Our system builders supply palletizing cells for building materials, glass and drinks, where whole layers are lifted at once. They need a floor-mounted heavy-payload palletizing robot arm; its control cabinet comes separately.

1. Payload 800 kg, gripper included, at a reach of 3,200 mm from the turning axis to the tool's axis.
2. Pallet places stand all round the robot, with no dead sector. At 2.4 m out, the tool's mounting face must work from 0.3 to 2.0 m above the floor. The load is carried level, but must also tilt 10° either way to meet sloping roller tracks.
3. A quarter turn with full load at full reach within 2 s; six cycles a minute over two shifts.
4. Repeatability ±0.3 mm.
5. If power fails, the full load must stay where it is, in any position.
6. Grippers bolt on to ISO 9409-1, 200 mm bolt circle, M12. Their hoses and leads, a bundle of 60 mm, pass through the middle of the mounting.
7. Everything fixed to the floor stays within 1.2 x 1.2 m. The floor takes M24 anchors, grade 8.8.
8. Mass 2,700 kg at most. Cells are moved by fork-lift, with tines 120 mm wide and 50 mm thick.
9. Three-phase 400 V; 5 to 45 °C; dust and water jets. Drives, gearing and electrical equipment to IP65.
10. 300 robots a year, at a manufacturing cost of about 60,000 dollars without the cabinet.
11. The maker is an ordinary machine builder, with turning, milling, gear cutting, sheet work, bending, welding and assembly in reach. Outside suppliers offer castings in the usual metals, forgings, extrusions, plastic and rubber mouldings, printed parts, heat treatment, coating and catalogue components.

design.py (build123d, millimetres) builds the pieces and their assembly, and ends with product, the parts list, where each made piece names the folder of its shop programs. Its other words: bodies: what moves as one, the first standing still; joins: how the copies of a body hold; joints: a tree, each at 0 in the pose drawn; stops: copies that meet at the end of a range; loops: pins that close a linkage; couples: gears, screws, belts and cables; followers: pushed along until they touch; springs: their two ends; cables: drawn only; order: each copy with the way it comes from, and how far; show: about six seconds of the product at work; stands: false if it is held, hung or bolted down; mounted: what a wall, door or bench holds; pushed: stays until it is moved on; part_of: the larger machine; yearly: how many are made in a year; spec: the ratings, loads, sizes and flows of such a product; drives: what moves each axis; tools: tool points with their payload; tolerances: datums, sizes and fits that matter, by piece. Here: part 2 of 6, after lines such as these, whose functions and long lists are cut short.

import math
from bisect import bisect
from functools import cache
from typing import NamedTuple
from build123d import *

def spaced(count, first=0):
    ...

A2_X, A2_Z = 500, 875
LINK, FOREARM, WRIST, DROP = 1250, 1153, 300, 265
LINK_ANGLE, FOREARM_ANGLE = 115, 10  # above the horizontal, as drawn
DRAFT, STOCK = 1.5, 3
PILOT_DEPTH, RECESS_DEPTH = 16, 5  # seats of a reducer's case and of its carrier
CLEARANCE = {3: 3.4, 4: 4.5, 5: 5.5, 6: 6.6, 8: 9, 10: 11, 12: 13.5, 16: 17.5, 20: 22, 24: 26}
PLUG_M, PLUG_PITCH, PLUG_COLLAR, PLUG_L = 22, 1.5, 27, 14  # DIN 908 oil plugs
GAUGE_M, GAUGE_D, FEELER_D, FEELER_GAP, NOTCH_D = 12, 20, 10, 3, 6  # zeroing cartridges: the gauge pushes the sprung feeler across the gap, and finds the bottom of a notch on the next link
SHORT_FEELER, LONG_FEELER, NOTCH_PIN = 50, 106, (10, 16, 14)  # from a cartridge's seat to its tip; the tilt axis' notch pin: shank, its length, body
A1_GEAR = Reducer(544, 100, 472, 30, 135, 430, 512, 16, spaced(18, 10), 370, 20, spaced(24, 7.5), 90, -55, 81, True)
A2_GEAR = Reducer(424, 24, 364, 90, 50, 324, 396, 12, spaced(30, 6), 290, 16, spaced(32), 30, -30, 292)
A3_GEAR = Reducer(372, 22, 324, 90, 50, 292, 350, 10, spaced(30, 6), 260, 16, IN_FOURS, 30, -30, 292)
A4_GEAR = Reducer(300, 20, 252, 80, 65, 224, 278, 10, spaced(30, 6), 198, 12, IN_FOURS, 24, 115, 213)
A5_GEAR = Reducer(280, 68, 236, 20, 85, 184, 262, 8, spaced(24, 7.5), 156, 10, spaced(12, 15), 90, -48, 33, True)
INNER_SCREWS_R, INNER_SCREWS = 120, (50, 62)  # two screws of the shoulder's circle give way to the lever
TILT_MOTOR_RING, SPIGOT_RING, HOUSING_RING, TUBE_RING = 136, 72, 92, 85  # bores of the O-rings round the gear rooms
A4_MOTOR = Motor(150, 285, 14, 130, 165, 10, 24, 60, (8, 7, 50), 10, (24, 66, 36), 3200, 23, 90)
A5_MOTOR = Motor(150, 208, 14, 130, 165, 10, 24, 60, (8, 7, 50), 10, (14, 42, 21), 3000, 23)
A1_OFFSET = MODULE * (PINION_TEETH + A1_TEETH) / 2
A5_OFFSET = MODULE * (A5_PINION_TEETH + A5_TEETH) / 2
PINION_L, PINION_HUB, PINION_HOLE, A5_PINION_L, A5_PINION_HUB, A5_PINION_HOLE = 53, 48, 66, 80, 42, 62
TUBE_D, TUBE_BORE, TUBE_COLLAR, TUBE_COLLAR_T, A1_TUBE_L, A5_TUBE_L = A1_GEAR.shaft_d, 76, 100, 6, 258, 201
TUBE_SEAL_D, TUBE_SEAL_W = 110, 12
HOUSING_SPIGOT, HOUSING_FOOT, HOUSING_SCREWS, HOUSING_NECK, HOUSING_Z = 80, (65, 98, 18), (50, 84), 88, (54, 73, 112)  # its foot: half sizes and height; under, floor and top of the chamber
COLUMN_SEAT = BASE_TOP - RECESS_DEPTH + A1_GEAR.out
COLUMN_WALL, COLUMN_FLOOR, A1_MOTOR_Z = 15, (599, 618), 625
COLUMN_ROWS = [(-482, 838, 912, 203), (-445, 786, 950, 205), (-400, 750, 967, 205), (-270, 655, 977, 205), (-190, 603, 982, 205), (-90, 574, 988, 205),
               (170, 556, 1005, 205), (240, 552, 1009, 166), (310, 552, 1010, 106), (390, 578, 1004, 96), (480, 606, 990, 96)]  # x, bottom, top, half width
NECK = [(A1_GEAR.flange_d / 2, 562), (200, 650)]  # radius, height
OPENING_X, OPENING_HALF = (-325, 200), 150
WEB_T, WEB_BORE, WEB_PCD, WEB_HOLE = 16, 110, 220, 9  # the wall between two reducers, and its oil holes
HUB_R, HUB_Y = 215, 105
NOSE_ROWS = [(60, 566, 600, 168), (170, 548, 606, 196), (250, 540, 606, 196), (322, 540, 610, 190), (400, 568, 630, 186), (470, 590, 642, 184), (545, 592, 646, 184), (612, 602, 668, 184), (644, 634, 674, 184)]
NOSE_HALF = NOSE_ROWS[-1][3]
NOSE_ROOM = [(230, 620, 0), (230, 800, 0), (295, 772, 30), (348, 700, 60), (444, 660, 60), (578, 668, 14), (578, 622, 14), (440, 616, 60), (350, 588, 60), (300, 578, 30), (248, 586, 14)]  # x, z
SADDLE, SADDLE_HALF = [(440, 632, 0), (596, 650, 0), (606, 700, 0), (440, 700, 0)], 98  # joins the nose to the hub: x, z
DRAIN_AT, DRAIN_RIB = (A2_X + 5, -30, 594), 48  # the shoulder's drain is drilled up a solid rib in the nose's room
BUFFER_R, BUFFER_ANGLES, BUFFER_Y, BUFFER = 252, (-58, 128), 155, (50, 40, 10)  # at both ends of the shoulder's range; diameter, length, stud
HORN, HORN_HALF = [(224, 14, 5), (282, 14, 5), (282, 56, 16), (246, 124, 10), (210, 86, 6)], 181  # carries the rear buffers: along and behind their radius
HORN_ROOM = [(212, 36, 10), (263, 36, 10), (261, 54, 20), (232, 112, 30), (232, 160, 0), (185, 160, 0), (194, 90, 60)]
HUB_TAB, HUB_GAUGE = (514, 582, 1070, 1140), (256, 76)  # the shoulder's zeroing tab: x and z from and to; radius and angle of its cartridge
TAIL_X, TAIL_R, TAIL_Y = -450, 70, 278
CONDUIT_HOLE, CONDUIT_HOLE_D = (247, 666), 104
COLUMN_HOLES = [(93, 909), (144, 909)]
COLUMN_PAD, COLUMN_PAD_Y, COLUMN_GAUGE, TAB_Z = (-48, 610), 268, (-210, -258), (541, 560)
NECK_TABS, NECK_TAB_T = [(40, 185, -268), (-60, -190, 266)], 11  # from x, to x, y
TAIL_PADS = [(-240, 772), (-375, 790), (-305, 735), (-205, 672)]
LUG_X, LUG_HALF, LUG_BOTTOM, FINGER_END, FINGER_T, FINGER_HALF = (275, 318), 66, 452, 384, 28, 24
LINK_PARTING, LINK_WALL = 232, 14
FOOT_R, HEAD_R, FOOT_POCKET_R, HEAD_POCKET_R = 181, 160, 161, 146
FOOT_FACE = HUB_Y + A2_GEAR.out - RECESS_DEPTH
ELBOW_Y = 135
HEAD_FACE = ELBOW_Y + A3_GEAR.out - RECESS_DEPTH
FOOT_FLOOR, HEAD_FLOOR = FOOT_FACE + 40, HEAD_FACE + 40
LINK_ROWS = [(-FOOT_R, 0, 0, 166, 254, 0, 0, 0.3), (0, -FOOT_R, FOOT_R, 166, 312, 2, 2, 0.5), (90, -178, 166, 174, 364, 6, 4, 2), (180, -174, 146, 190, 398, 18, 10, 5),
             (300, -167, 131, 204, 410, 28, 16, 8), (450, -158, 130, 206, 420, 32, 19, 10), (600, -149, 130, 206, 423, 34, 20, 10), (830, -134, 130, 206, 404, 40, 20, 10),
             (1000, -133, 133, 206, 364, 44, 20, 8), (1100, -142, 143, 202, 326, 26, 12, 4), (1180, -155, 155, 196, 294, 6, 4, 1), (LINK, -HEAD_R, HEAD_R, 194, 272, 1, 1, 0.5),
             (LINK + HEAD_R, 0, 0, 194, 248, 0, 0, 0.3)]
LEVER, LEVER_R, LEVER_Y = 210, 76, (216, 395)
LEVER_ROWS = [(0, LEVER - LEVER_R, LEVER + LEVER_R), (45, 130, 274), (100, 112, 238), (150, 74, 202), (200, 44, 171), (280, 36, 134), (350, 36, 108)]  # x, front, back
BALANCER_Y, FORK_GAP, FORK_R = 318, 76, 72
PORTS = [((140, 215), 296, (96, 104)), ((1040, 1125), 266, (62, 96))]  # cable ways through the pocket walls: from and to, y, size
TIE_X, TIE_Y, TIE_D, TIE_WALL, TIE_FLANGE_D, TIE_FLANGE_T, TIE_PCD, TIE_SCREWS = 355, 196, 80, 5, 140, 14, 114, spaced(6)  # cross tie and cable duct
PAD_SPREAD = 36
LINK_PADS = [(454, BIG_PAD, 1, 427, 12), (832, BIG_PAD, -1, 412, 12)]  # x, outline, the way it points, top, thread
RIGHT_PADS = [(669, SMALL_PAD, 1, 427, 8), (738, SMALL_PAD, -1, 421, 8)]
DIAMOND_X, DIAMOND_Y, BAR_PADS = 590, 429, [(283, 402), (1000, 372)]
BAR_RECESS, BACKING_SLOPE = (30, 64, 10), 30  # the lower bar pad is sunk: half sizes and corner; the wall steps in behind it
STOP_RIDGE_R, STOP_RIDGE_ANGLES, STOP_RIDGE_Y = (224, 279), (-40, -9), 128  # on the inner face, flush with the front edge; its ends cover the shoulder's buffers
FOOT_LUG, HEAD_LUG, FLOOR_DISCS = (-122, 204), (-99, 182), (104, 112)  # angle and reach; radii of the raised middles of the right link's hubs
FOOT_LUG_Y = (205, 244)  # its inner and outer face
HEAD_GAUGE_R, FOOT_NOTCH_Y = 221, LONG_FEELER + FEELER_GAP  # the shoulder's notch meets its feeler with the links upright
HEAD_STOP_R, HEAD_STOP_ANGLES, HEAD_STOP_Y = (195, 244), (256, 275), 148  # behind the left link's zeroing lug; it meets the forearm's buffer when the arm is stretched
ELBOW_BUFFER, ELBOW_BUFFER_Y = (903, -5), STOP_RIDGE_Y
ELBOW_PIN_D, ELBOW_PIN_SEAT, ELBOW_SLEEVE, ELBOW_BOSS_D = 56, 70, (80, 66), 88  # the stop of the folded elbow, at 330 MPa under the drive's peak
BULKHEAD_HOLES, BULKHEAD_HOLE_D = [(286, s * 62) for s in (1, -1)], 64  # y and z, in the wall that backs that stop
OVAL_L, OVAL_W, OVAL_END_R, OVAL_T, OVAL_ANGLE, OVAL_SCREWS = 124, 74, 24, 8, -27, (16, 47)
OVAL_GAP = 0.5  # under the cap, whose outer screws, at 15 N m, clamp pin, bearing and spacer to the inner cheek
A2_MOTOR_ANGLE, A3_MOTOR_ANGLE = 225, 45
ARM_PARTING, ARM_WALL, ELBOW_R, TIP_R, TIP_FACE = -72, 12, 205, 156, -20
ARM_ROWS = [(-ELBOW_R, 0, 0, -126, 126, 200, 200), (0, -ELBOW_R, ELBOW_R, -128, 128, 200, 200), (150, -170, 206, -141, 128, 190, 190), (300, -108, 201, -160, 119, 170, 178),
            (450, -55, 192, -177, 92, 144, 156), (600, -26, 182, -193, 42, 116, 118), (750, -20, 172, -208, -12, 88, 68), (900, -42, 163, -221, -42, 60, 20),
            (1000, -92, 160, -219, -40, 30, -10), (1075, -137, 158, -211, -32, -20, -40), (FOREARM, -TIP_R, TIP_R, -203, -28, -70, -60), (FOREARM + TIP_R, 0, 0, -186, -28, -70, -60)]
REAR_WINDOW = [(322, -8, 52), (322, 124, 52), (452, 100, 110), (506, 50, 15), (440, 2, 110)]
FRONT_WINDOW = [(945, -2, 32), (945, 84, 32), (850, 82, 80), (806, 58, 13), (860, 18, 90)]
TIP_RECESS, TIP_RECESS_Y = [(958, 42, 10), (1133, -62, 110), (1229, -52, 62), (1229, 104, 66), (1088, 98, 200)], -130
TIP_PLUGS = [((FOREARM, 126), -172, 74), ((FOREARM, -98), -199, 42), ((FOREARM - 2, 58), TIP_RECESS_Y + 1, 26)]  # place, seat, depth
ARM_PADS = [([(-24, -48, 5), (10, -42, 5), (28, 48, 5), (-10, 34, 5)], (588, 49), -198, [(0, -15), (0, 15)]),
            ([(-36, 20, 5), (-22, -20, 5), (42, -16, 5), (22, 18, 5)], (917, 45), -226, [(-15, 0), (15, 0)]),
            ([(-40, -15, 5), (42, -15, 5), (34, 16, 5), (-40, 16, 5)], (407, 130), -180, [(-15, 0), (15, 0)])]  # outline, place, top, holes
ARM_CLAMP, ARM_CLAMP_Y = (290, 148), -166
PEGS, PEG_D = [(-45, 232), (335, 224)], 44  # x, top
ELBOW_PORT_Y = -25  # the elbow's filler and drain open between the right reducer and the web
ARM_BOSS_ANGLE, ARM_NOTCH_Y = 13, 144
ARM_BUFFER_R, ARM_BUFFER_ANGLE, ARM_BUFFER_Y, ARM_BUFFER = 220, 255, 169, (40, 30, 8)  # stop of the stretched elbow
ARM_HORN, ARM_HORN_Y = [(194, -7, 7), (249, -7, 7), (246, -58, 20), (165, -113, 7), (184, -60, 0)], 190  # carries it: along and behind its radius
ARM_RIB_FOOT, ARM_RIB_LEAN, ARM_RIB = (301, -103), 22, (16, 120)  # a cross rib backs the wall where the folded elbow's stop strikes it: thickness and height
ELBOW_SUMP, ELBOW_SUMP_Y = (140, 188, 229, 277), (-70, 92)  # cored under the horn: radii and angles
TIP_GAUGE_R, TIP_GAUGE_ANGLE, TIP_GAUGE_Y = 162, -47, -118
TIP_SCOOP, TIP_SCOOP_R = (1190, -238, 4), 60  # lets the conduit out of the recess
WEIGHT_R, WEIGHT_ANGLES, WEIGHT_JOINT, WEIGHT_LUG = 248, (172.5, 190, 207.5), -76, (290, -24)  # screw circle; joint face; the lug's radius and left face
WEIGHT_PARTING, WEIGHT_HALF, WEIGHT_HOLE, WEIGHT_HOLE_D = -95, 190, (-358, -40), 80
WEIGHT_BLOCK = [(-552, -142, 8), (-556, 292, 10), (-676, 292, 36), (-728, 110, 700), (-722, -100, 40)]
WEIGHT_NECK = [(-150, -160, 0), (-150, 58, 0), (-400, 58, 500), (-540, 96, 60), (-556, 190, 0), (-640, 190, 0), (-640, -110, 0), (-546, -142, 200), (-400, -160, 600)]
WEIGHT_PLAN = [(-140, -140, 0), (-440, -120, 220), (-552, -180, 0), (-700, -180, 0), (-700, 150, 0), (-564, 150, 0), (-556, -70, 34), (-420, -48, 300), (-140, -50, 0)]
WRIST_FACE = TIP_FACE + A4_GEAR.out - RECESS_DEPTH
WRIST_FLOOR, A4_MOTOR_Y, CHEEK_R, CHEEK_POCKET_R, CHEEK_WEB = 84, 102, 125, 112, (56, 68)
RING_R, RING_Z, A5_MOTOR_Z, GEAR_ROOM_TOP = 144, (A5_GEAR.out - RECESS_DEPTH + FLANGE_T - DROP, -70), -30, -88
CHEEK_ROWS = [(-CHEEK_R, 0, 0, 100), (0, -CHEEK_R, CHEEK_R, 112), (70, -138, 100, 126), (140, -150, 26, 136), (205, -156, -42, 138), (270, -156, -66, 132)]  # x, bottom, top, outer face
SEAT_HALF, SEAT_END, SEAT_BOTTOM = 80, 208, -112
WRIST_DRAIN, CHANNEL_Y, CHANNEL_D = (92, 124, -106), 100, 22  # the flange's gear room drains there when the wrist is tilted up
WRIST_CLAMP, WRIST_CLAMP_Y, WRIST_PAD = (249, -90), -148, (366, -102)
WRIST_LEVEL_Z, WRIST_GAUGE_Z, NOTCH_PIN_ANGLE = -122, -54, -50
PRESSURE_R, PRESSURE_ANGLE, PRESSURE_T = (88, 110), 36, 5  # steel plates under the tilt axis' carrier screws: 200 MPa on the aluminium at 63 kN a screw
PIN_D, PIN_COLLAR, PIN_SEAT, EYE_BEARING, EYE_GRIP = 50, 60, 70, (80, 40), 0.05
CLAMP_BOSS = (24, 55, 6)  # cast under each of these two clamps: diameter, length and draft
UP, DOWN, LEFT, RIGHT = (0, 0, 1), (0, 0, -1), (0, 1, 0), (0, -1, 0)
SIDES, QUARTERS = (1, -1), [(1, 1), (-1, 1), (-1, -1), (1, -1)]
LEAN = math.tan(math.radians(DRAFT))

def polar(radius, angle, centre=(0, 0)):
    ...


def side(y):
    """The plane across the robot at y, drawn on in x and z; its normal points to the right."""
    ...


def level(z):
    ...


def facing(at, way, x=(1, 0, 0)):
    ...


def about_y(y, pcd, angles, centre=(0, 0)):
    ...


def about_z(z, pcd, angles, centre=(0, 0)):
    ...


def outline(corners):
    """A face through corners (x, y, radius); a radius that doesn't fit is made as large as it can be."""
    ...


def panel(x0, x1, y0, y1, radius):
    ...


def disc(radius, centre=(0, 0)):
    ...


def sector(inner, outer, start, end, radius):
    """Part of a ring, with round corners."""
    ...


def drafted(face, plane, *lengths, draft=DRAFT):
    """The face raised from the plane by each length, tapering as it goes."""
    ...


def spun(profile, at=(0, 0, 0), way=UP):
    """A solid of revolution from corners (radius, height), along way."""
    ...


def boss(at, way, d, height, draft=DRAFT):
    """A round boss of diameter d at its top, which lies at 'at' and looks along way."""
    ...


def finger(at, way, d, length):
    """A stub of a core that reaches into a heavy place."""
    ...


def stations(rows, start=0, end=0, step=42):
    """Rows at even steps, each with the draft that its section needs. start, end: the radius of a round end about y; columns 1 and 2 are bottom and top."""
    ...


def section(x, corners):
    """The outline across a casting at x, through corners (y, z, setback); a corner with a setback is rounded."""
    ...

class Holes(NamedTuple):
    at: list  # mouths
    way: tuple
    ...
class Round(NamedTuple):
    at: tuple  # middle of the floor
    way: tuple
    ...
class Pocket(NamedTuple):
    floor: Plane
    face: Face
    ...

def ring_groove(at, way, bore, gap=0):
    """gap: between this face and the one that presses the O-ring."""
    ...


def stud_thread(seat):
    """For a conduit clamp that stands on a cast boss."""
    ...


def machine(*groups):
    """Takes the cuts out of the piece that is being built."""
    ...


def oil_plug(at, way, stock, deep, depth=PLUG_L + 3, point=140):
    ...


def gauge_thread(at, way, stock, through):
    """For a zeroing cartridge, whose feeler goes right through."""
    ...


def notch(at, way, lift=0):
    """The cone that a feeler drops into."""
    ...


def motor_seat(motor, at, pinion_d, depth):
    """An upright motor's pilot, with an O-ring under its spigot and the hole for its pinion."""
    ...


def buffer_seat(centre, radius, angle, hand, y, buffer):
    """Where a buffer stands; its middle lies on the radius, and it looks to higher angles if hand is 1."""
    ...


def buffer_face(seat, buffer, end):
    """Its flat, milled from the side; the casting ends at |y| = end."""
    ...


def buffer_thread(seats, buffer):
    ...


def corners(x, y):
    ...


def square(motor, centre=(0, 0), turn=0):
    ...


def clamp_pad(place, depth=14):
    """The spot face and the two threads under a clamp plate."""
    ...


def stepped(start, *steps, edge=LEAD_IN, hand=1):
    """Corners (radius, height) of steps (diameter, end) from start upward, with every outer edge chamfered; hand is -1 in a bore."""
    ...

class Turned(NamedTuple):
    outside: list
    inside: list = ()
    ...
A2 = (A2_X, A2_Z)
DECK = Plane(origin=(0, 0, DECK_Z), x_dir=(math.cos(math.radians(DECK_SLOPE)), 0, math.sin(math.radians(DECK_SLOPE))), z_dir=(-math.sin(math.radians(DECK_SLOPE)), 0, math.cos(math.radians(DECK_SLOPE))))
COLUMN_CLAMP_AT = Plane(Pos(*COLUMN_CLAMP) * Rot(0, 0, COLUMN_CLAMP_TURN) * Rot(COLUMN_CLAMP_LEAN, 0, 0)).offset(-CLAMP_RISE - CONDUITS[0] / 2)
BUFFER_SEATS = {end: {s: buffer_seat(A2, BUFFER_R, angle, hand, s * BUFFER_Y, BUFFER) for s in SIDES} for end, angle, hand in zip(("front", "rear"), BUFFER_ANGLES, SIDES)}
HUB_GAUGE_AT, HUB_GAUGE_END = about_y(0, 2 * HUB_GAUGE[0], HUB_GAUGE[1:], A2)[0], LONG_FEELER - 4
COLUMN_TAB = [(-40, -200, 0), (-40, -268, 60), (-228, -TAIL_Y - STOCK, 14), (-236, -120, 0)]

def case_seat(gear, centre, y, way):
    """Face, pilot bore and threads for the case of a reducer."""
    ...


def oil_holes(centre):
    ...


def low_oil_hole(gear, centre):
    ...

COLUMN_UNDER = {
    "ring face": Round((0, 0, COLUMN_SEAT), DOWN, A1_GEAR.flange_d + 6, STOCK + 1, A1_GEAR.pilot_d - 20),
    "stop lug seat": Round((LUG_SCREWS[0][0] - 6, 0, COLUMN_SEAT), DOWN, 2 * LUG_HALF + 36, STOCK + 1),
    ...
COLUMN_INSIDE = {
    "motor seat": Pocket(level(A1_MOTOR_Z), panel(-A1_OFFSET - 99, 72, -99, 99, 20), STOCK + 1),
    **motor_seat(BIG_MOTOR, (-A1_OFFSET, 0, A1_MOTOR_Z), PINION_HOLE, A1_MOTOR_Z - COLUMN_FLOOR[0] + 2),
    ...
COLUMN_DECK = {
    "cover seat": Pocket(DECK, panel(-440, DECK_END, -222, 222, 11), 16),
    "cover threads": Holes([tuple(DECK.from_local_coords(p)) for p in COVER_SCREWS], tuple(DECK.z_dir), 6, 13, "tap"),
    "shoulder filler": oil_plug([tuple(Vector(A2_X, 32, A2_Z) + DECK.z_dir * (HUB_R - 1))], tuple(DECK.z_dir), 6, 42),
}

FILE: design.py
COLUMN_SIDE = {s: {
    **case_seat(A2_GEAR, A2, s * HUB_Y, (0, s, 0)),
    "tail face": Round((TAIL_X, s * TAIL_Y, A2_Z), (0, s, 0), 2 * TAIL_R + 10, STOCK + 1),
    "tail pin seat": Round((TAIL_X, s * (TAIL_Y - PIN_SEAT - 2), A2_Z), (0, s, 0), PIN_D, PIN_SEAT + 2, fit=True),
    "front buffer seat": buffer_face(BUFFER_SEATS["front"][s], BUFFER, NOSE_HALF),
    "rear buffer seat": buffer_face(BUFFER_SEATS["rear"][s], BUFFER, HORN_HALF),
    "accessory threads": Holes([(x, s * COLUMN_ROWS[2][3], z) for x, z in COLUMN_HOLES], (0, s, 0), 12, 20, "tap", lift=1),
    "pad threads": Holes([(x, COLUMN_ROWS[2][3] + 6, z) for x, z in TAIL_PADS] if s > 0 else [(COLUMN_PAD[0] + k * 25, -COLUMN_PAD_Y, COLUMN_PAD[1]) for k in (1, -1)], (0, s, 0), 10, 12, "tap"),
} for s in (1, -1)}
COLUMN_REST = {"oil holes": oil_holes(A2), "low oil hole": low_oil_hole(A2_GEAR, A2), "gauge thread": gauge_thread((*COLUMN_GAUGE, TAB_Z[1]), UP, 0, TAB_Z[1] - TAB_Z[0]),
               "shoulder gauge thread": gauge_thread(HUB_GAUGE_AT, RIGHT, 0, HUB_GAUGE_END), "clamp thread": stud_thread(COLUMN_CLAMP_AT),
               **{f"{end} buffer threads": buffer_thread(list(seats.values()), BUFFER) for end, seats in BUFFER_SEATS.items()}}


def column_body(wall=0, start=-500, end=500):
    wires = []
    for x, z0, z1, half, _ in stations(COLUMN_ROWS, step=40):
        z0, z1, half = z0 + 1.2 * wall, z1 - 2 * wall, half - wall * min(max(1, 1 + (x - COLUMN_ROWS[6][0]) / 80), 1.7)
        low, high = z0 + half * LEAN, z1 - half * LEAN
        if start < x < end:
            wires.append(section(x, [(0, z0, 0), (half, low, 34 - wall), (half, high, 8 + wall), (0, z1, 0), (-half, high, 8 + wall), (-half, low, 34 - wall)]))
    return Solid.make_loft(wires)


def column_nose():
    """The ledge under the shoulder, which ends in the buffers' seats."""
    half_section = lambda z0, z1, half: [(half, z0 + half * LEAN, 22), (half, z1 - 4, 12), (half - 70, z1 + 2, 40)]
    wires = [section(x, [(0, z0, 0), *half_section(z0, z1, half), (0, z1 + 8, 0), *((-y, z, r) for y, z, r in half_section(z0, z1, half)[::-1])]) for x, z0, z1, half, _ in stations(NOSE_ROWS, step=32)]
    return Solid.make_loft(wires)


def barrel_y(centre, r, y0, y1, parting, grow=-1):
    """A drum along y that tapers away from the parting; with grow = 1 it widens, as a cored hole does."""
    return spun([(0, y0), (r + grow * (parting - y0) * LEAN * 0.7, y0), (r, parting), (r + grow * (y1 - parting) * LEAN * 0.7, y1), (0, y1)], (centre[0], 0, centre[1]), LEFT)


def hub_core(gear, centre, reach):
    """The rooms of two reducers back to back, and the opening in the wall between them."""
    r, wall = gear.pilot_d / 2 - 3, [(WEB_BORE / 2, WEB_T / 2), (gear.pilot_d / 2 - 8, WEB_T / 2), (gear.pilot_d / 2 - 3, WEB_T / 2 + 5)]
    half = [*wall, (r, reach), (0, reach)]
    return spun([(u, -w) for u, w in half[::-1]] + half, (centre[0], 0, centre[1]), LEFT)


def on_hub(angle, face, right, left):
    """A bar across the shoulder's hub; its outline's x runs along the radius at that angle."""
    return drafted(Pos(*A2) * Rot(0, 0, angle) * face, side(0), right, -left, draft=1.1)


@cache
def column_outside():
    front, rear = BUFFER_ANGLES
    step = Pos(*A2) * Rot(0, 0, front) * panel(BUFFER_R - 60, BUFFER_R + 60, 2 * STOCK - BUFFER[1] / 2, 70, 0)
    with BuildPart() as column:
        add(column_nose())
        add(drafted(step, side(0), 200, -200, draft=-1.1), mode=Mode.SUBTRACT)
        add(column_body())
        add(drafted(outline(SADDLE), side(0), SADDLE_HALF, -SADDLE_HALF))
        add([spun([(0, HUB_Y + 2), (HUB_R + 8, HUB_Y + 2), (HUB_R + 14, HUB_Y + 40), (0, HUB_Y + 40)], (A2_X, 0, A2_Z), (0, s, 0)) for s in SIDES], mode=Mode.SUBTRACT)  # room for the reducers' flanges
        add(spun([(0, COLUMN_SEAT - 12), (NECK[0][0], COLUMN_SEAT - 12), *NECK, (0, NECK[1][1])]))
        add([drafted(outline([(-235, 590, 0), (-264, 606, 20), (-264, 700, 0), (-100, 700, 0), (-100, 590, 0)]), side(0), 114, -114),  # room for the first motor
             barrel_y(A2, HUB_R + 2, -HUB_Y - STOCK, HUB_Y + STOCK, 0), barrel_y((TAIL_X, A2_Z), TAIL_R + 4, -TAIL_Y - STOCK, TAIL_Y + STOCK, 0)])
        add(drafted(panel(250, LUG_X[1] + 3, COLUMN_SEAT - 8, 562, 4), side(0), LUG_HALF + 2, -LUG_HALF - 2))
        add([on_hub(rear, outline(HORN), HORN_HALF, HORN_HALF), on_hub(rear, panel(HUB_R - 40, BUFFER_R - 12, HORN[0][1] + 2, 90, 0), SADDLE_HALF, SADDLE_HALF)])
        add(drafted(panel(*HUB_TAB, 6), side(0), -HUB_GAUGE_END, draft=1.1))
        extrude(level(TAB_Z[0]) * outline(COLUMN_TAB), TAB_Z[1] - TAB_Z[0])  # zeroing lug
        for x0, x1, y in NECK_TABS:
            add(drafted(panel(*sorted((x0, x1)), TAB_Z[0] - 2, TAB_Z[0] + NECK_TAB_T + 2, 5), side(y - math.copysign(110, y)), math.copysign(110, -y), draft=1.1))
        add([drafted(Pos(*COLUMN_PAD) * panel(-44, 44, -20, 20, 8), side(-190), COLUMN_PAD_Y - 190),
             *(drafted(Pos(*p) * outline([(-34, 0, 10), (0, -19, 26), (34, 0, 10), (0, 19, 26)]), side(COLUMN_ROWS[2][3] - 10), -16, draft=5) for p in TAIL_PADS)])
        split(bisect_by=level(COLUMN_SEAT - STOCK))
    return column.part


@cache
def column_room():
    """The motor room with its opening and the conduit's hole, and the gear room under its floor."""
    r = A1_GEAR.pilot_d / 2 - 5
    with BuildPart() as room:
        add(column_body(COLUMN_WALL, -445, 300))
        split(bisect_by=level(COLUMN_FLOOR[1]))
        add(barrel_y(A2, HUB_R + 24, -250, 250, 0), mode=Mode.SUBTRACT)
        extrude(level(COLUMN_FLOOR[1]) * panel(-A1_OFFSET - 103, -100, -103, 103, 22), 140)
        extrude(level(COLUMN_FLOOR[1] - 2) * panel(-A1_OFFSET - 110, 66, -96, 96, 28), A1_MOTOR_Z + STOCK + 2 - COLUMN_FLOOR[1], mode=Mode.SUBTRACT)
        extrude(side(0) * outline(NOSE_ROOM), 76, both=True)
        extrude(level(DRAIN_AT[2]) * Pos(*DRAIN_AT[:2]) * panel(-DRAIN_RIB / 2, DRAIN_RIB / 2, -SADDLE_HALF, DRAIN_RIB / 2, 22), 100, mode=Mode.SUBTRACT)
        extrude(side(0) * Pos(*A2) * Rot(0, 0, BUFFER_ANGLES[1]) * outline(HORN_ROOM), 84, both=True)
        add(barrel_y((TAIL_X, A2_Z), PIN_D / 2 - 4, -TAIL_Y - 30, TAIL_Y + 30, 0, 0))
        extrude(DECK.offset(-40) * panel(*OPENING_X, -OPENING_HALF, OPENING_HALF, 40), 60)
        add(boss((CONDUIT_HOLE[0], -215, CONDUIT_HOLE[1]), RIGHT, CONDUIT_HOLE_D - 4, 150))
        add(boss(COLUMN_CLAMP_AT.origin, COLUMN_CLAMP_AT.z_dir, *CLAMP_BOSS), mode=Mode.SUBTRACT)
        add(spun([(0, COLUMN_SEAT - 20), (r, COLUMN_SEAT - 20), (r, 560), (r - 40, COLUMN_FLOOR[0]), (0, COLUMN_FLOOR[0])]))
        add([boss((x, 0, A1_MOTOR_Z + 10), UP, d - 14, 45) for x, d in ((-A1_OFFSET, PINION_HOLE + 6), (0, TUBE_D + 4))])
    return room.part


def make_column():
    with BuildPart() as column:
        add(column_outside())
        add([column_room(), hub_core(A2_GEAR, A2, 150)], mode=Mode.SUBTRACT)
        machine(COLUMN_UNDER, COLUMN_INSIDE, COLUMN_DECK, *COLUMN_SIDE.values(), COLUMN_REST)
    return column.part


# ================================================================ link arms
FOOT_SCREWS = [polar(A2_GEAR.carrier_pcd / 2, a) for a in A2_GEAR.carrier_angles if not 30 < a < 120] + [polar(INNER_SCREWS_R, a) for a in INNER_SCREWS]
HEAD_SCREWS = [polar(A3_GEAR.carrier_pcd / 2, a, (LINK, 0)) for a in A3_GEAR.carrier_angles]
FOOT_NOTCH_AT = about_y(FOOT_NOTCH_Y, 2 * HUB_GAUGE[0], [HUB_GAUGE[1] - 90])[0]
HEAD_GAUGE_AT, HEAD_LUG_Y = about_y(ARM_NOTCH_Y + FEELER_GAP + LONG_FEELER, 2 * HEAD_GAUGE_R, HEAD_LUG[:1], (LINK, 0))[0], LINK_PARTING + 24
OVAL_FLOOR = LEVER_Y[1] - OVAL_T
SPACER_FLOOR = BALANCER_Y - FORK_GAP / 2 - 3
HOUSING_SEATS = [facing((x, y, 0), LEFT, about_y(0, 2, [angle])[0]) for x, y, angle in ((0, FOOT_FLOOR, A2_MOTOR_ANGLE), (LINK, HEAD_FLOOR, A3_MOTOR_ANGLE))]
LINK_CLAMPS = [Plane(origin=(70, -246, -44), x_dir=(1, 0, 0), z_dir=RIGHT), Plane(origin=(LINK - 52, -HEAD_FLOOR - 6, -44), x_dir=(1, 0, 0), z_dir=RIGHT)]


def oval(play=0):
    """The four arcs of the lever pin's cap."""
    end, a, b = OVAL_END_R + play, OVAL_L / 2 + play, OVAL_W / 2 + play
    flank = ((a - end) ** 2 + b * b - end * end) / (2 * (b - end))
    x, y = polar(end, math.degrees(math.atan2(flank - b, a - end)), (a - end, 0))
    stops = [(x, -y), (a, 0), (x, y), (0, b), (-x, y), (-a, 0), (-x, -y), (0, -b), (x, -y)]
    return Face(Wire([Edge.make_three_point_arc(*stops[k:k + 3]) for k in range(0, 8, 2)]))


def oval_plane(s):
    x, z = polar(1, OVAL_ANGLE)
    return Plane(origin=(0, s * OVAL_FLOOR, LEVER), x_dir=(x, 0, z), z_dir=(0, s, 0))


def link_inner_cuts(s):
    way, cuts = (0, -s, 0), {}
    for name, x, y, r, gear, screws in (("foot", 0, FOOT_FACE, FOOT_R, A2_GEAR, FOOT_SCREWS), ("head", LINK, HEAD_FACE, HEAD_R, A3_GEAR, HEAD_SCREWS)):
        cuts[name + " face"] = Round((x, s * y, 0), way, 2 * r + 4, STOCK + 1)
        cuts[name + " carrier seat"] = Round((x, s * (y + RECESS_DEPTH), 0), way, gear.carrier_d, RECESS_DEPTH, fit=True)
        cuts[name + " screw holes"] = Holes([(u, s * (y + RECESS_DEPTH), w) for u, w in screws], way, CLEARANCE[16], 40)
        if s > 0:
            cuts[name + " shaft hole"] = Round((x, y + 40 + STOCK + 1, 0), way, HOUSING_SPIGOT, 39, fit=True)
    cuts["clamping holes"] = Holes([(x, s * TIE_Y, k * PAD_SPREAD) for x, *_ in LINK_PADS for k in (1, -1)], way, 10.2, 30)
    cuts["tie face"] = Round((TIE_X, s * TIE_Y, 0), way, TIE_FLANGE_D + 16, STOCK + 1)
    cuts["tie threads"] = Holes(about_y(s * TIE_Y, TIE_PCD, TIE_SCREWS, (TIE_X, 0)), way, 12, 28, "tap")
    if s > 0:
        cuts |= {"notch face": Round(FOOT_NOTCH_AT, way, 34, STOCK + 1), "notch": notch(FOOT_NOTCH_AT, way)}
        cuts["stop pin seat"] = Round((ELBOW_BUFFER[0], ELBOW_BUFFER_Y + ELBOW_PIN_SEAT, ELBOW_BUFFER[1]), way, ELBOW_PIN_D, ELBOW_PIN_SEAT, fit=True)
    return cuts


def link_outer_cuts(s):
    way, cap = (0, s, 0), oval_plane(s).offset(-OVAL_GAP)
    cuts = {"foot screw seats": Holes([(u, s * FOOT_FLOOR, w) for u, w in FOOT_SCREWS], way, 0, 0, seat=(26, STOCK + 1)),
            "head screw seats": Holes([(u, s * HEAD_FLOOR, w) for u, w in HEAD_SCREWS], way, 0, 0, seat=(26, STOCK + 1)),
            "cap recess": Pocket(cap, oval(0.5), OVAL_T + OVAL_GAP + 1),
            "pin seat": Round((0, s * (LEVER_Y[0] - 1), LEVER), way, PIN_D, SPACER_FLOOR - LEVER_Y[0] + 1),
            "collar seat": Round((0, s * SPACER_FLOOR, LEVER), way, PIN_COLLAR, OVAL_FLOOR - OVAL_GAP - SPACER_FLOOR, fit=True),
            "cap threads": Holes([tuple(cap.from_local_coords((k * OVAL_SCREWS[1], 0))) for k in (1, -1)], way, 10, 20, "tap")}
    for x, _, _, top, m in LINK_PADS + RIGHT_PADS * (s < 0):
        cuts[f"pad threads at {x}"] = Holes([(x, s * top, k * PAD_SPREAD) for k in (1, -1)], way, m, 33, "tap")
    if s < 0:
        cuts["bar pad threads"] = Holes([(x, -top, k * 15) for x, top in BAR_PADS for k in (1, -1)] + [(DIAMOND_X, -DIAMOND_Y, 0)], way, 8, 24, "tap")
        cuts |= {f"{name} {k + 1}": cut for k, place in enumerate(LINK_CLAMPS) for name, cut in clamp_pad(place).items()}
    else:
        for name, at in zip(("foot", "head"), HOUSING_SEATS):
            cuts[name + " gear housing seat"] = Round(tuple(at.position), way, 228, STOCK + 1, HOUSING_SPIGOT - 10)
            cuts[name + " shaft hole's mouth"] = Round(tuple((at * Pos(0, 0, -1)).position), way, HOUSING_SPIGOT, 1, HOUSING_SPIGOT - 40, True)
            cuts[name + " gear housing threads"] = Holes([tuple((at * Pos(*p)).position) for p in corners(*HOUSING_SCREWS)], way, 12, 21, "tap")
        cuts |= {"gauge face": Round(HEAD_GAUGE_AT, way, 60, STOCK + 1), "gauge thread": gauge_thread(HEAD_GAUGE_AT, way, 0, HEAD_GAUGE_AT[1] - HEAD_STOP_Y)}
    return cuts


def link_section(x, z0, z1, y0, y1, front, back, crown, lean, round_by=8):
    p = LINK_PARTING
    shoulder, most = p + 0.42 * (y1 - p), 0.3 * (z1 - z0)
    taper = lambda y, bevel=0: min(abs(y - p) * lean + bevel, most * (0.7 if y == shoulder else 1))
    return section(x, [(p, z0, 0), (shoulder, z0 + taper(shoulder), 30), (y1 - crown, z0 + taper(y1, front), round_by), (y1 + 0.8 * crown, (z0 + z1) / 2, 200), (y1 - crown, z1 - taper(y1, back), round_by),
                       (shoulder, z1 - taper(shoulder), 30), (p, z1, 0), (y0, z1 - taper(y0), 12), (y0, z0 + taper(y0), 12)])


@cache
def lever_body():
    rows = [(-LEVER_R, 0, 0), *LEVER_ROWS]
    top = LEVER_Y[1]
    return Solid.make_loft([section(x, [(LINK_PARTING, z0, 0), (top, z0 + min((top - LINK_PARTING) * lean * 0.7, 0.3 * (z1 - z0)), 9), (top, z1 - min((top - LINK_PARTING) * lean * 0.7, 0.3 * (z1 - z0)), 9), (LINK_PARTING, z1, 0),
                                        (LEVER_Y[0], z1 - 16 * lean, 6), (LEVER_Y[0], z0 + 16 * lean, 6)]) for x, z0, z1, lean in stations(rows, LEVER_R, step=24)])


@cache
def link_pockets():
    """The cored pockets round both screw circles; they rise past the outer face."""
    pockets = [spun([(0, y + STOCK), (r - 2, y + STOCK), (r, y + STOCK + 2), (r + (top - y) * LEAN * 0.7, top), (0, top)], (x, 0, 0), LEFT)
               for x, r, y, top in ((0, FOOT_POCKET_R, FOOT_FLOOR, 440), (LINK, HEAD_POCKET_R, HEAD_FLOOR, 380))]
    return [pockets[0].cut(lever_body()), pockets[1]]


def fork_gap():
    """The cored slot for the rod's eye."""
    with BuildSketch(side(BALANCER_Y + FORK_GAP / 2)) as slot:
        with Locations((0, LEVER)):
            Circle(FORK_R)
        Polygon((48, 100), (48, 165), (150, 215), (150, 320), (-130, 320), (-130, 100), align=None)
    return Solid.extrude(slot.sketch.face(), Vector(RIGHT) * FORK_GAP)


@cache
def link_room():
    rows = [r for r in stations(LINK_ROWS, FOOT_R, HEAD_R, 60) if 170 < r[0] < 1090]
    w = LINK_WALL
    with BuildPart() as room:
        add(Solid.make_loft([link_section(x, z0 + w, z1 - w, y0 + w - 2, y1 - w, front, back, crown, lean, 14) for x, z0, z1, y0, y1, front, back, crown, lean in rows]))
        for (x0, x1), y, (wide, high) in PORTS:
            extrude(Plane.YZ.offset(x0) * panel(y - wide / 2, y + wide / 2, -high / 2, high / 2, 28), x1 - x0)
        add(finger((214, 302, 98), (-0.87, 0, 0.5), 44, 98))  # into the lever's root
        add(boss((TIE_X, TIE_Y - 40, 0), RIGHT, TIE_D - 2 * TIE_WALL - 4, 80))
    return room.part


def bulkhead():
    """The wall across the left link's room, behind the elbow's stop."""
    wall = panel(LINK_PARTING - 40, LINK_PARTING + 200, -HEAD_R, HEAD_R, 0) - [disc(BULKHEAD_HOLE_D / 2, p) for p in BULKHEAD_HOLES]
    return Solid.extrude(Plane.YZ.offset(ELBOW_BUFFER[0] - LINK_WALL / 2) * wall.face(), (LINK_WALL, 0, 0))


def bar_recess(margin=0):
    x, z, corner = (size + margin for size in BAR_RECESS)
    return Pos(BAR_PADS[0][0], 0) * panel(-x, x, -z, z, corner)


def radial_lug(centre, angle, reach, root, width, y0, y1):
    face = Pos(*centre) * Rot(0, 0, angle) * outline([(root, -width / 2 - 10, 0), (reach, -width / 2, 8), (reach, width / 2, 8), (root, width / 2 + 10, 0)])
    return drafted(face, side(LINK_PARTING), LINK_PARTING - y0, LINK_PARTING - y1)

@cache
def link_outside(s):
    """The solid link with its lever, lugs and pads, drawn as a left one; the right one (s = -1) has more pads."""
    bosses = [boss((0, FOOT_FACE - STOCK, 0), RIGHT, A2_GEAR.carrier_d + 10, 45), boss((LINK, HEAD_FACE - STOCK, 0), RIGHT, 2 * HEAD_R - 12, 30), boss((TIE_X, TIE_Y - STOCK, 0), RIGHT, TIE_FLANGE_D + 4, 20, 10)]
    lugs = [radial_lug((0, 0), *FOOT_LUG, FOOT_R - 12, 34, *FOOT_LUG_Y), radial_lug((LINK, 0), HEAD_LUG[0], HEAD_GAUGE_R + 18 if s > 0 else HEAD_LUG[1], HEAD_R - 10, 44, 210, HEAD_LUG_Y),
            drafted(sector(*STOP_RIDGE_R, *STOP_RIDGE_ANGLES, 4), side(LINK_PARTING), LINK_PARTING - STOP_RIDGE_Y, draft=1)]
    pads = [drafted(outline([(x + way * u, k * (PAD_SPREAD + w), r + 1) for u, w, r in shape]), side(top - 20), -20, draft=4) for x, shape, way, top, _ in LINK_PADS + RIGHT_PADS * (s < 0) for k in SIDES]
    (_, low_y), (high_x, high_y) = BAR_PADS
    if s < 0:
        pads += [drafted(Pos(DIAMOND_X, 0) * outline([(-34, 0, 6), (2, -25, 6), (28, 0, 6), (2, 25, 6)]), side(DIAMOND_Y - 16), -16, draft=4),
                 drafted(panel(high_x - 26, high_x + 26, -62, 62, 10), side(high_y - 26), -26, draft=4)]
    else:
        bosses += [boss((ELBOW_BUFFER[0], ELBOW_BUFFER_Y, ELBOW_BUFFER[1]), RIGHT, ELBOW_BOSS_D, 86, 6), boss(Vector(FOOT_NOTCH_AT) + Vector(RIGHT) * STOCK, RIGHT, 24, 26, 6)]
        lugs += [drafted(Pos(LINK, 0) * sector(*HEAD_STOP_R, *HEAD_STOP_ANGLES, 5), side(LINK_PARTING), LINK_PARTING - HEAD_STOP_Y, draft=1),
                 drafted(Pos(LINK, 0) * sector(HEAD_R - 10, HEAD_STOP_R[1] - 8, HEAD_STOP_ANGLES[0] + 1, HEAD_STOP_ANGLES[1] - 1, 8), side(LINK_PARTING), LINK_PARTING - HEAD_FACE - 17, -14)]
    with BuildPart() as link:
        add(Solid.make_loft([link_section(*row) for row in stations(LINK_ROWS, FOOT_R, HEAD_R)]))
        add([lever_body(), *bosses, *lugs, *pads], clean=False)
        if s < 0:
            add(drafted(bar_recess(), side(low_y + 16), 16, draft=8), mode=Mode.SUBTRACT, clean=False)
        else:  # the stop pin's seat is cast as a pocket
            add(boss((ELBOW_BUFFER[0], ELBOW_BUFFER_Y + ELBOW_PIN_SEAT - STOCK, ELBOW_BUFFER[1]), LEFT, ELBOW_PIN_D - 10, ELBOW_PIN_SEAT), mode=Mode.SUBTRACT, clean=False)
    return link.part


@cache
def link_cores(s):
    """Pockets, room and rod slot, as in a left link. The right link's pockets leave raised middles, and two bosses for the conduit's clamps."""
    pockets = link_pockets()
    if s < 0:
        pockets = [p.cut(drafted(Pos(c.origin.X, c.origin.Z) * panel(-34, 34, -18, 18, 10), side(-c.origin.Y + STOCK), 70, draft=-DRAFT)) for p, c in zip(pockets, LINK_CLAMPS)]
        pockets = [p.cut(boss((x, y + STOCK + 2, 0), LEFT, 2 * r - 4, 4, 30)) for p, x, y, r in zip(pockets, (0, LINK), (FOOT_FLOOR, HEAD_FLOOR), FLOOR_DISCS)]
    backing = bulkhead() if s > 0 else drafted(bar_recess(LINK_WALL), side(BAR_PADS[0][1]), LINK_WALL, draft=BACKING_SLOPE)
    return [*pockets, link_room().cut(backing), fork_gap()]


def link_casting(s):
    with BuildPart() as link:
        add(link_outside(s))
        add(link_cores(s), mode=Mode.SUBTRACT, clean=False)
    return link.part


def make_left_link():
    casting = link_casting(1)
    with BuildPart() as link:
        add(casting)
        machine(link_inner_cuts(1), link_outer_cuts(1))
    return link.part


def make_right_link():
    casting = mirror(link_casting(-1), Plane.XZ)
    with BuildPart() as link:
        add(casting)
        machine(link_inner_cuts(-1), link_outer_cuts(-1))
    return link.part


# ================================================================ forearm
TIP = (FOREARM, 0)
ARM_CLAMP_AT = Plane(origin=(ARM_CLAMP[0], ARM_CLAMP_Y, ARM_CLAMP[1]), x_dir=(-1, 0, 0), z_dir=RIGHT)
WEIGHT_SCREWS = [polar(WEIGHT_R, a) for a in WEIGHT_ANGLES]
TIP_GAUGE, TIP_LUG_END = polar(TIP_GAUGE_R, TIP_GAUGE_ANGLE, TIP), -62
ARM_NOTCH_AT = about_y(ARM_NOTCH_Y, 2 * HEAD_GAUGE_R, [ARM_BOSS_ANGLE])[0]
ARM_BUFFER_SEAT = buffer_seat((0, 0), ARM_BUFFER_R, ARM_BUFFER_ANGLE, 1, ARM_BUFFER_Y, ARM_BUFFER)
ARM_LEFT = {**case_seat(A3_GEAR, (0, 0), ELBOW_Y, LEFT), **{"tip " + name: cut for name, cut in case_seat(A4_GEAR, TIP, TIP_FACE, LEFT).items()},
            "buffer seat": buffer_face(ARM_BUFFER_SEAT, ARM_BUFFER, ARM_HORN_Y), "notch face": Round(ARM_NOTCH_AT, LEFT, 48, STOCK + 1), "notch": notch(ARM_NOTCH_AT, LEFT)}
ARM_RIGHT = {
    **case_seat(A3_GEAR, (0, 0), -ELBOW_Y, RIGHT),
    "counterweight seat": Pocket(side(WEIGHT_JOINT), sector(ELBOW_R + 7, WEIGHT_LUG[0] + 14, 158, 222, 11), STOCK + 1),
    "counterweight threads": Holes([(x, WEIGHT_JOINT, z) for x, z in WEIGHT_SCREWS], RIGHT, 20, 40, "tap", deep=WEIGHT_LUG[1] - WEIGHT_JOINT + 1),
    **{f"oil plug {k + 1}": oil_plug([(x, y, z)], RIGHT, 10, deep, 22, 118) for k, ((x, z), y, deep) in enumerate(TIP_PLUGS)},
    "pad threads": Holes([(x + u, y, z + w) for _, (x, z), y, holes in ARM_PADS for u, w in holes], RIGHT, 8, 28, "tap"),
    "gauge thread": gauge_thread((TIP_GAUGE[0], TIP_GAUGE_Y, TIP_GAUGE[1]), RIGHT, 84, TIP_LUG_END - TIP_GAUGE_Y),
    **clamp_pad(ARM_CLAMP_AT, 34),
}
ARM_REST = {"peg threads": Holes([(x, ARM_PARTING, z) for x, z in PEGS], UP, 16, 24, "tap"), "oil holes": oil_holes((0, 0)),
            "buffer thread": buffer_thread([ARM_BUFFER_SEAT], ARM_BUFFER),
            **{name: oil_plug([(0, ELBOW_PORT_Y, s * ELBOW_R)], (0, 0, s), 0, deep, depth) for name, s, deep, depth in (("elbow filler", 1, 48, PLUG_L + 3), ("elbow drain", -1, 26, 21))}}


def arm_section(x, z0, z1, y0, y1, right, left, lean, wall=0):
    p, high = ARM_PARTING, z1 - z0
    taper = lambda y: min(abs(y - p) * lean, 0.25 * high)
    right, left = (min(max(c, z0 + 0.4 * high), z1 - 0.3 * min(high, 100)) for c in (right, left))
    top = y0 + 0.15 * (z1 - right) * min(1, high / 150) + 1, y1 - 0.1 * (z1 - left) * min(1, max(0, (y1 + 50) / 100)) - 1
    return section(x, [(p, z0, 0), (y0, z0 + taper(y0), 8 + 30 * min(max(x / 200, 0), 1) - wall / 2), (y0 - 0.5, right, 0), (top[0], z1 - taper(top[0]), 10), (p, z1, 0),
                       (top[1], z1 - taper(top[1]), 10), (y1 + 0.5, left, 0), (y1, z0 + taper(y1), 8 + 14 * min(max(min(x, 1050 - x) / 200, 0), 1) - wall / 3)])


@cache
def forearm_outside():
    seats = [*(boss((0, s * (ELBOW_Y + STOCK), 0), (0, s, 0), A3_GEAR.flange_d + 8, 30) for s in SIDES), boss((FOREARM, TIP_FACE + STOCK, 0), LEFT, A4_GEAR.flange_d + 2, 40, 1)]
    lugs = [drafted(sector(ELBOW_R - 20, WEIGHT_LUG[0], 165, 215, 24), side(ARM_PARTING), ARM_PARTING - WEIGHT_JOINT + STOCK, ARM_PARTING - WEIGHT_LUG[1]),
            *(boss(about_y(y, 2 * HEAD_GAUGE_R, [ARM_BOSS_ANGLE])[0], (0, s, 0), 40, 40, 10) for s, y in zip(SIDES, (ARM_NOTCH_Y + STOCK, -150))), barrel_y(TIP_GAUGE, 19, TIP_GAUGE_Y - 2, TIP_LUG_END, ARM_PARTING),
            drafted(Rot(0, 0, ARM_BUFFER_ANGLE) * outline(ARM_HORN), side(ARM_PARTING), ARM_PARTING - ARM_HORN_Y, 8, draft=1.1)]
    pegs = [boss((x, ARM_PARTING, z), UP, PEG_D - 6, 42, 8) for x, z in PEGS]
    pads = [*(drafted(Pos(*place) * outline([(u, w, r + 2) for u, w, r in shape]), side(top + 17), 17, draft=4) for shape, place, top, _ in ARM_PADS),
            drafted(Pos(*ARM_CLAMP) * panel(-34, 34, -19, 19, 10), side(ARM_CLAMP_Y + 18), 18 + STOCK)]
    with BuildPart() as arm:
        add(Solid.make_loft([arm_section(*row) for row in stations(ARM_ROWS, ELBOW_R, TIP_R)]))
        add(spun([(0, 131), (ELBOW_R + 12, 131), (ELBOW_R + 62, 175), (0, 175)], way=RIGHT), mode=Mode.SUBTRACT)  # room for the right reducer
        add(spun([(0, 0), (TIP_SCOOP_R, 0), (TIP_SCOOP_R, 160), (0, 160)], TIP_SCOOP, (1, 0, -0.2)), mode=Mode.SUBTRACT)
        add([*seats, *lugs, *pegs, *pads], clean=False)
    return arm.part


@cache
def forearm_windows():
    """The windows that carry the core; each rises out of its wall."""
    return [drafted(outline(REAR_WINDOW), side(ARM_PARTING), 150, -240, draft=0.8), drafted(outline(FRONT_WINDOW), side(ARM_PARTING - 20), -100, draft=0.8),
            drafted(outline(TIP_RECESS), side(TIP_RECESS_Y), 130, draft=-DRAFT)]


@cache
def forearm_room():
    w = ARM_WALL
    rows = [r for r in stations(ARM_ROWS, ELBOW_R, TIP_R, 50) if 90 < r[0] < 1010]
    with BuildPart() as room:
        add(Solid.make_loft([arm_section(x, z0 + w + 1, z1 - w, max(y0 + w, -119 - max(x - 235, 0) * 0.5), y1 - w, right, left, lean, w) for x, z0, z1, y0, y1, right, left, lean in rows]))
        add(barrel_y((0, 0), A3_GEAR.flange_d / 2 + 8, -200, 200, ARM_PARTING), mode=Mode.SUBTRACT)
        extrude(side(0) * Pos(*ARM_RIB_FOOT) * Rot(0, 0, ARM_RIB_LEAN) * panel(-ARM_RIB[0] / 2, ARM_RIB[0] / 2, 0, ARM_RIB[1], 6), 200, both=True, mode=Mode.SUBTRACT)
        add(spun([(0, 0), (30, 0), (30, 130), (0, 130)], (940, -166, 40), (1, 0, -0.08)))  # the wrist conduit's way out
        add([finger((970, y, z), (1, 0, 0), d, 76) for y, z, d in ((-100, 116, 44), (-160, 112, 32), (-176, -44, 32))])
        add(forearm_windows())
    return room.part


def elbow_core():
    with BuildPart() as core:
        add(hub_core(A3_GEAR, (0, 0), 180))
        extrude(side(ELBOW_SUMP_Y[0]) * sector(*ELBOW_SUMP, 14), ELBOW_SUMP_Y[1] - ELBOW_SUMP_Y[0], dir=LEFT)
    return core.part


def tip_core():
    r = A4_GEAR.pilot_d / 2 - 5
    floor = TIP_FACE - A4_GEAR.depth - 12
    with BuildPart() as core:
        add(spun([(0, floor), (r - 6, floor), (r, floor + 6), (r + 1, 30), (0, 30)], (FOREARM, 0, 0), LEFT))
        add([drafted(Pos(*TIP) * sector(inner, r - 7, *angles, 9), side(floor + 2), 54) for inner, angles in ((76, (213, 318)), (92, (325, 378)))])  # oil sumps
    return core.part


def make_forearm():
    with BuildPart() as arm:
        add(forearm_outside())
        add([forearm_room(), elbow_core(), tip_core()], mode=Mode.SUBTRACT)
        machine(ARM_LEFT, ARM_RIGHT, ARM_REST)
    return arm.part


# ================================================================ counterweight
WEIGHT_SEAT_Y = -118
WEIGHT_LEFT = {"joint face": Pocket(Plane(origin=(0, WEIGHT_JOINT, 0), x_dir=(1, 0, 0), z_dir=LEFT), sector(ELBOW_R - 20, WEIGHT_LUG[0] + 4, 130, 212, 11), STOCK + 1)}
WEIGHT_RIGHT = {"screw holes": Holes([(x, WEIGHT_SEAT_Y, z) for x, z in WEIGHT_SCREWS], RIGHT, CLEARANCE[20], 44, seat=(40, 30))}


@cache
def counterweight_casting():
    p = WEIGHT_PARTING
    with BuildPart() as neck:
        add(drafted(outline(WEIGHT_NECK), side(p), WEIGHT_HALF + p, p - WEIGHT_HALF, draft=1))
        extrude(level(-250) * outline(WEIGHT_PLAN), 500, mode=Mode.INTERSECT)
    with BuildPart() as weight:
        add(drafted(outline(WEIGHT_BLOCK), side(p), WEIGHT_HALF + p, p - WEIGHT_HALF, draft=1.2))
        fillet(weight.edges().group_by(Axis.Y)[0] + weight.edges().group_by(Axis.Y)[-1], 6)
        add(neck.part)
        add(barrel_y((0, 0), ELBOW_R + 10, -220, 220, p, 1), mode=Mode.SUBTRACT)
        add(boss((0, WEIGHT_JOINT + STOCK, 0), RIGHT, 2 * WEIGHT_LUG[0] + 10, 200), mode=Mode.SUBTRACT)
        add(barrel_y(WEIGHT_HOLE, WEIGHT_HOLE_D / 2 - 1, -220, 220, p, 1), mode=Mode.SUBTRACT)
    return weight.part


def make_counterweight():
    with BuildPart() as weight:
        add(counterweight_casting())
        machine(WEIGHT_LEFT, WEIGHT_RIGHT)
    return weight.part


# ================================================================ wrist
A5 = (WRIST, 0)
A5_MOTOR_AT = (WRIST, A5_OFFSET)
WRIST_CLAMP_AT = Plane(origin=(WRIST_CLAMP[0], WRIST_CLAMP_Y, WRIST_CLAMP[1]), x_dir=(1, 0, 0), z_dir=RIGHT)
NOTCH_PIN_AT = about_y(WRIST_FACE + 6, 2 * TIP_GAUGE_R, [NOTCH_PIN_ANGLE])[0]
WRIST_GAUGE_Y = -TUBE_D / 2 - FEELER_GAP - SHORT_FEELER  # the flange's gauge feels the tube that turns with it
PRESSURE_SEATS = [Plane(origin=(0, WRIST_FLOOR, 0), x_dir=way, z_dir=LEFT) for way in about_y(0, 2, spaced(4, 45))]
WRIST_INNER = {
    "cheek face": Round((0, WRIST_FACE, 0), RIGHT, 2 * CHEEK_R + 4, STOCK + 1),
    "carrier seat": Round((0, WRIST_FACE + RECESS_DEPTH, 0), RIGHT, A4_GEAR.carrier_d, RECESS_DEPTH, fit=True),
    "carrier screw holes": Holes(about_y(WRIST_FACE + RECESS_DEPTH, A4_GEAR.carrier_pcd, A4_GEAR.carrier_angles), RIGHT, CLEARANCE[12], 41),
    "pad threads": Holes([(WRIST_PAD[0], -RING_R + 2, WRIST_PAD[1] + k * 20) for k in (1, -1)], RIGHT, 8, 10, "tap"),
    "oil level": oil_plug([(WRIST, -RING_R + 3, WRIST_LEVEL_Z)], RIGHT, 5, 32),  # with the flange level, oil is filled to here; then this plug is shut, and 0.6 l more bring it half way up the spur teeth
    "gauge thread": gauge_thread((WRIST, WRIST_GAUGE_Y, WRIST_GAUGE_Z), RIGHT, 4, -WRIST_GAUGE_Y - TUBE_SEAL_D / 2 - 4),
    "notch pin hole": Holes([NOTCH_PIN_AT], RIGHT, NOTCH_PIN[0], NOTCH_PIN[1] + 2, "ream", (NOTCH_PIN[2] + 4, 3)),
    **clamp_pad(WRIST_CLAMP_AT),
}
WRIST_OUTER = {
    "motor face": Round((0, A4_MOTOR_Y, 0), LEFT, 2 * CHEEK_POCKET_R - 6, STOCK + 1, A4_MOTOR.spigot_d - 30),
    "motor spigot": Round((0, WRIST_FACE + RECESS_DEPTH - 1, 0), LEFT, A4_MOTOR.spigot_d, A4_MOTOR_Y - WRIST_FACE - RECESS_DEPTH + 1, fit=True),
    "O-ring groove": ring_groove((0, A4_MOTOR_Y, 0), LEFT, TILT_MOTOR_RING),
    "motor threads": Holes([(x, A4_MOTOR_Y, z) for x, z in square(A4_MOTOR, turn=45)], LEFT, 10, 20, "tap"),
    **{f"pressure plate seat {k + 1}": Pocket(seat, sector(PRESSURE_R[0] - 1, PRESSURE_R[1] + 1, -PRESSURE_ANGLE - 4, PRESSURE_ANGLE + 4, 9), A4_MOTOR_Y + STOCK + 1 - WRIST_FLOOR) for k, seat in enumerate(PRESSURE_SEATS)},
    "oil filler": oil_plug([(WRIST, SEAT_END - 1, -76)], LEFT, 3, 35, 34),
    "oil drain": oil_plug([WRIST_DRAIN], LEFT, 12, 24),
}
WRIST_UNDER = {
    "ring face": Round((*A5, RING_Z[0]), DOWN, 2 * RING_R + 10, STOCK + 1, A5_GEAR.pilot_d - 30),
    "case pilot": Round((*A5, RING_Z[0] + PILOT_DEPTH), DOWN, A5_GEAR.pilot_d, PILOT_DEPTH, A5_GEAR.pilot_d - 44, True),
    "case threads": Holes(about_z(RING_Z[0], A5_GEAR.case_pcd, A5_GEAR.case_angles, A5), DOWN, 8, 15, "tap"),
    "clamping holes": Holes(about_z(RING_Z[0], A5_GEAR.case_pcd, (22.5, 202.5, 337.5), A5), DOWN, 6.8, 95),
}
WRIST_ABOVE = {
    "motor face": Pocket(level(A5_MOTOR_Z), panel(WRIST - SEAT_HALF - 12, WRIST + SEAT_HALF + 12, 34, SEAT_END + 12, 11), 3 * STOCK),
    **motor_seat(A5_MOTOR, (*A5_MOTOR_AT, A5_MOTOR_Z), A5_PINION_HOLE, 103),
    "motor threads": Holes([(*p, A5_MOTOR_Z) for p in square(A5_MOTOR, A5_MOTOR_AT)], UP, 10, 20, "tap"),
    "seal face": Round((*A5, RING_Z[1] - 1), UP, TUBE_SEAL_D + 10, A5_MOTOR_Z - RING_Z[1] + 2),
    "tube hole": Round((*A5, GEAR_ROOM_TOP - 2), UP, TUBE_D + 4, RING_Z[1] - GEAR_ROOM_TOP + 1),
    "seal seat": Round((*A5, RING_Z[1] - TUBE_SEAL_W - 2), UP, TUBE_SEAL_D, TUBE_SEAL_W + 1, fit=True),
}
PRESSURE_HOLES = [polar(A4_GEAR.carrier_pcd / 2, a - 45) for a in A4_GEAR.carrier_angles[:6]]
NOTCH_SHANK, NOTCH_PIN_L = NOTCH_PIN[0] + 0.04, WRIST_FACE + 6 - (TIP_GAUGE_Y + LONG_FEELER + FEELER_GAP)
NOTCH_PIN_BLANK = Turned(stepped(-NOTCH_PIN[1], (NOTCH_SHANK, 0), (NOTCH_PIN[2], NOTCH_PIN_L), edge=0.5))
PIN_NOTCH = {"notch": notch((0, 0, NOTCH_PIN_L), UP)}


@cache
def wrist_outside():
    y0, bottom = WRIST_FACE + 4, RING_Z[0] - STOCK
    cheek = [section(x, [(y0, z0, 0), (y1, z0 + min((y1 - y0) * lean, 0.3 * (z1 - z0)), 7), (y1, z1 - min((y1 - y0) * lean, 0.3 * (z1 - z0)), 7), (y0, z1, 0)])
             for x, z0, z1, y1, lean in stations(CHEEK_ROWS, CHEEK_R, step=28)]
    with BuildPart() as ring:
        add(spun([(0, bottom), (RING_R, bottom), (RING_R, RING_Z[1] - 1), (RING_R - 4, RING_Z[1] + 3), (0, RING_Z[1] + 3)], (*A5, 0)))
        extrude(level(RING_Z[0] + 6) * outline([(128, 70, 0), (128, y0 + 2, 0), (168, 20, 40), (186, -70, 0), (WRIST, 0, 0), (WRIST, 70, 0)]), 62)  # gusset
        for s in SIDES:  # draft
            split(bisect_by=Plane(origin=(0, 0, RING_Z[1] + 2.5), z_dir=(0, s * LEAN * 0.8, -1)))
    with BuildPart() as wrist:
        add(Solid.make_loft(cheek))
        add(boss((0, WRIST_FACE - STOCK, 0), RIGHT, 2 * CHEEK_R - 10, 20))
        add(spun([(0, WRIST_FLOOR + STOCK), (CHEEK_POCKET_R - 2, WRIST_FLOOR + STOCK), (CHEEK_POCKET_R, WRIST_FLOOR + 6), (CHEEK_POCKET_R + 4, 160), (0, 160)], way=LEFT), mode=Mode.SUBTRACT)
        half = A4_MOTOR.frame / 2
        add(drafted(Rot(0, 0, 45) * panel(-half, half, -half, half, 28), side(WRIST_FLOOR), WRIST_FLOOR - A4_MOTOR_Y - STOCK))
        add(boss((0, CHEEK_WEB[1], 0), RIGHT, A4_MOTOR.spigot_d - 16, 50), mode=Mode.SUBTRACT)
        add(ring.part)
        add(drafted(panel(WRIST - SEAT_HALF - 2, WRIST + SEAT_HALF + 2, SEAT_BOTTOM, A5_MOTOR_Z + 7, 9), side(y0 + 2), y0 + 2 - SEAT_END))
        add(boss((*A5_MOTOR_AT, -143), DOWN, 96, 36, 12))
        add(drafted(Pos(*WRIST_PAD) * panel(-14, 14, -32, 32, 8), side(-100), RING_R - 102))
        add(drafted(panel(WRIST - 17, WRIST + 17, RING_Z[1] - 10, WRIST_GAUGE_Z + 16, 8), side(0), STOCK - WRIST_GAUGE_Y))
        add(drafted(panel(WRIST + RING_R - 16, WRIST + RING_R + 6, WRIST_PAD[1] - 32, WRIST_PAD[1] + 30, 5), side(0), 18, -18))  # pad at the front
        add(drafted(Pos(*WRIST_CLAMP) * panel(-32, 32, -17, 17, 8), side(-90), -WRIST_CLAMP_Y + STOCK - 90))
    return wrist.part


def wrist_rooms():
    r, (x, _, z) = A5_GEAR.pilot_d / 2 - 5, WRIST_DRAIN
    channel = [finger((180, CHANNEL_Y - 6, -116), (x - 180, 6, z + 116), CHANNEL_D, 192 - x), boss((x, 140, z), LEFT, 12, 138 - CHANNEL_Y)]  # the stub carries the channel's core; the drain is drilled out of it
    return [spun([(0, RING_Z[0] - 20), (r, RING_Z[0] - 20), (r, GEAR_ROOM_TOP - 6), (r - 6, GEAR_ROOM_TOP), (0, GEAR_ROOM_TOP)], (*A5, 0)),
            boss((0, CHEEK_WEB[0], 0), LEFT, A4_MOTOR.spigot_d - 14, 30), boss((*A5_MOTOR_AT, -60), UP, 50, 68), finger((222, 55, -116), (-0.78, 0.62, 0), 38, 78),
            drafted(panel(WRIST - 50, WRIST + 50, 76, 178, 26), level(-96), 44), boss((156, 92, -58), LEFT, 52, 48), boss((116, 78, -96), LEFT, 30, 34), *channel]


def make_wrist_housing():
    with BuildPart() as wrist:
        add(wrist_outside())
        add(wrist_rooms(), mode=Mode.SUBTRACT)
        machine(WRIST_INNER, WRIST_OUTER, WRIST_UNDER, WRIST_ABOVE)
    return wrist.part


def pressure_plate_outline():
    return sector(*PRESSURE_R, -PRESSURE_ANGLE, PRESSURE_ANGLE, 4) - [disc(CLEARANCE[12] / 2, p) for p in PRESSURE_HOLES]


def make_pressure_plate():
    with BuildPart() as plate:
        extrude(pressure_plate_outline(), PRESSURE_T, dir=UP)
    return plate.part


def make_notch_pin():
    with BuildPart() as pin:
        revolve(NOTCH_PIN_BLANK.section(), Axis.Z)
        machine(PIN_NOTCH)
    return pin.part


# ================================================================ frames of the moving links
LINK_AT = Pos(A2_X, 0, A2_Z) * Rot(0, -LINK_ANGLE, 0)
ARM_AT = LINK_AT * Pos(LINK, 0, 0) * Rot(0, LINK_ANGLE - FOREARM_ANGLE, 0)
WRIST_AT = ARM_AT * Pos(FOREARM, 0, 0) * Rot(0, FOREARM_ANGLE, 0)


# ================================================================ standard parts
def ring(inner, outer, z0, z1, centre=(0, 0)):
    return spun([(inner, z0), (outer, z0), (outer, z1), (inner, z1)], (*centre, 0))


def hexagon(flats, z0, z1):
    return Solid.extrude(level(z0) * Face(Wire.make_polygon([Vector(*polar(flats / math.sqrt(3), a)) for a in spaced(6)])), (0, 0, z1 - z0))
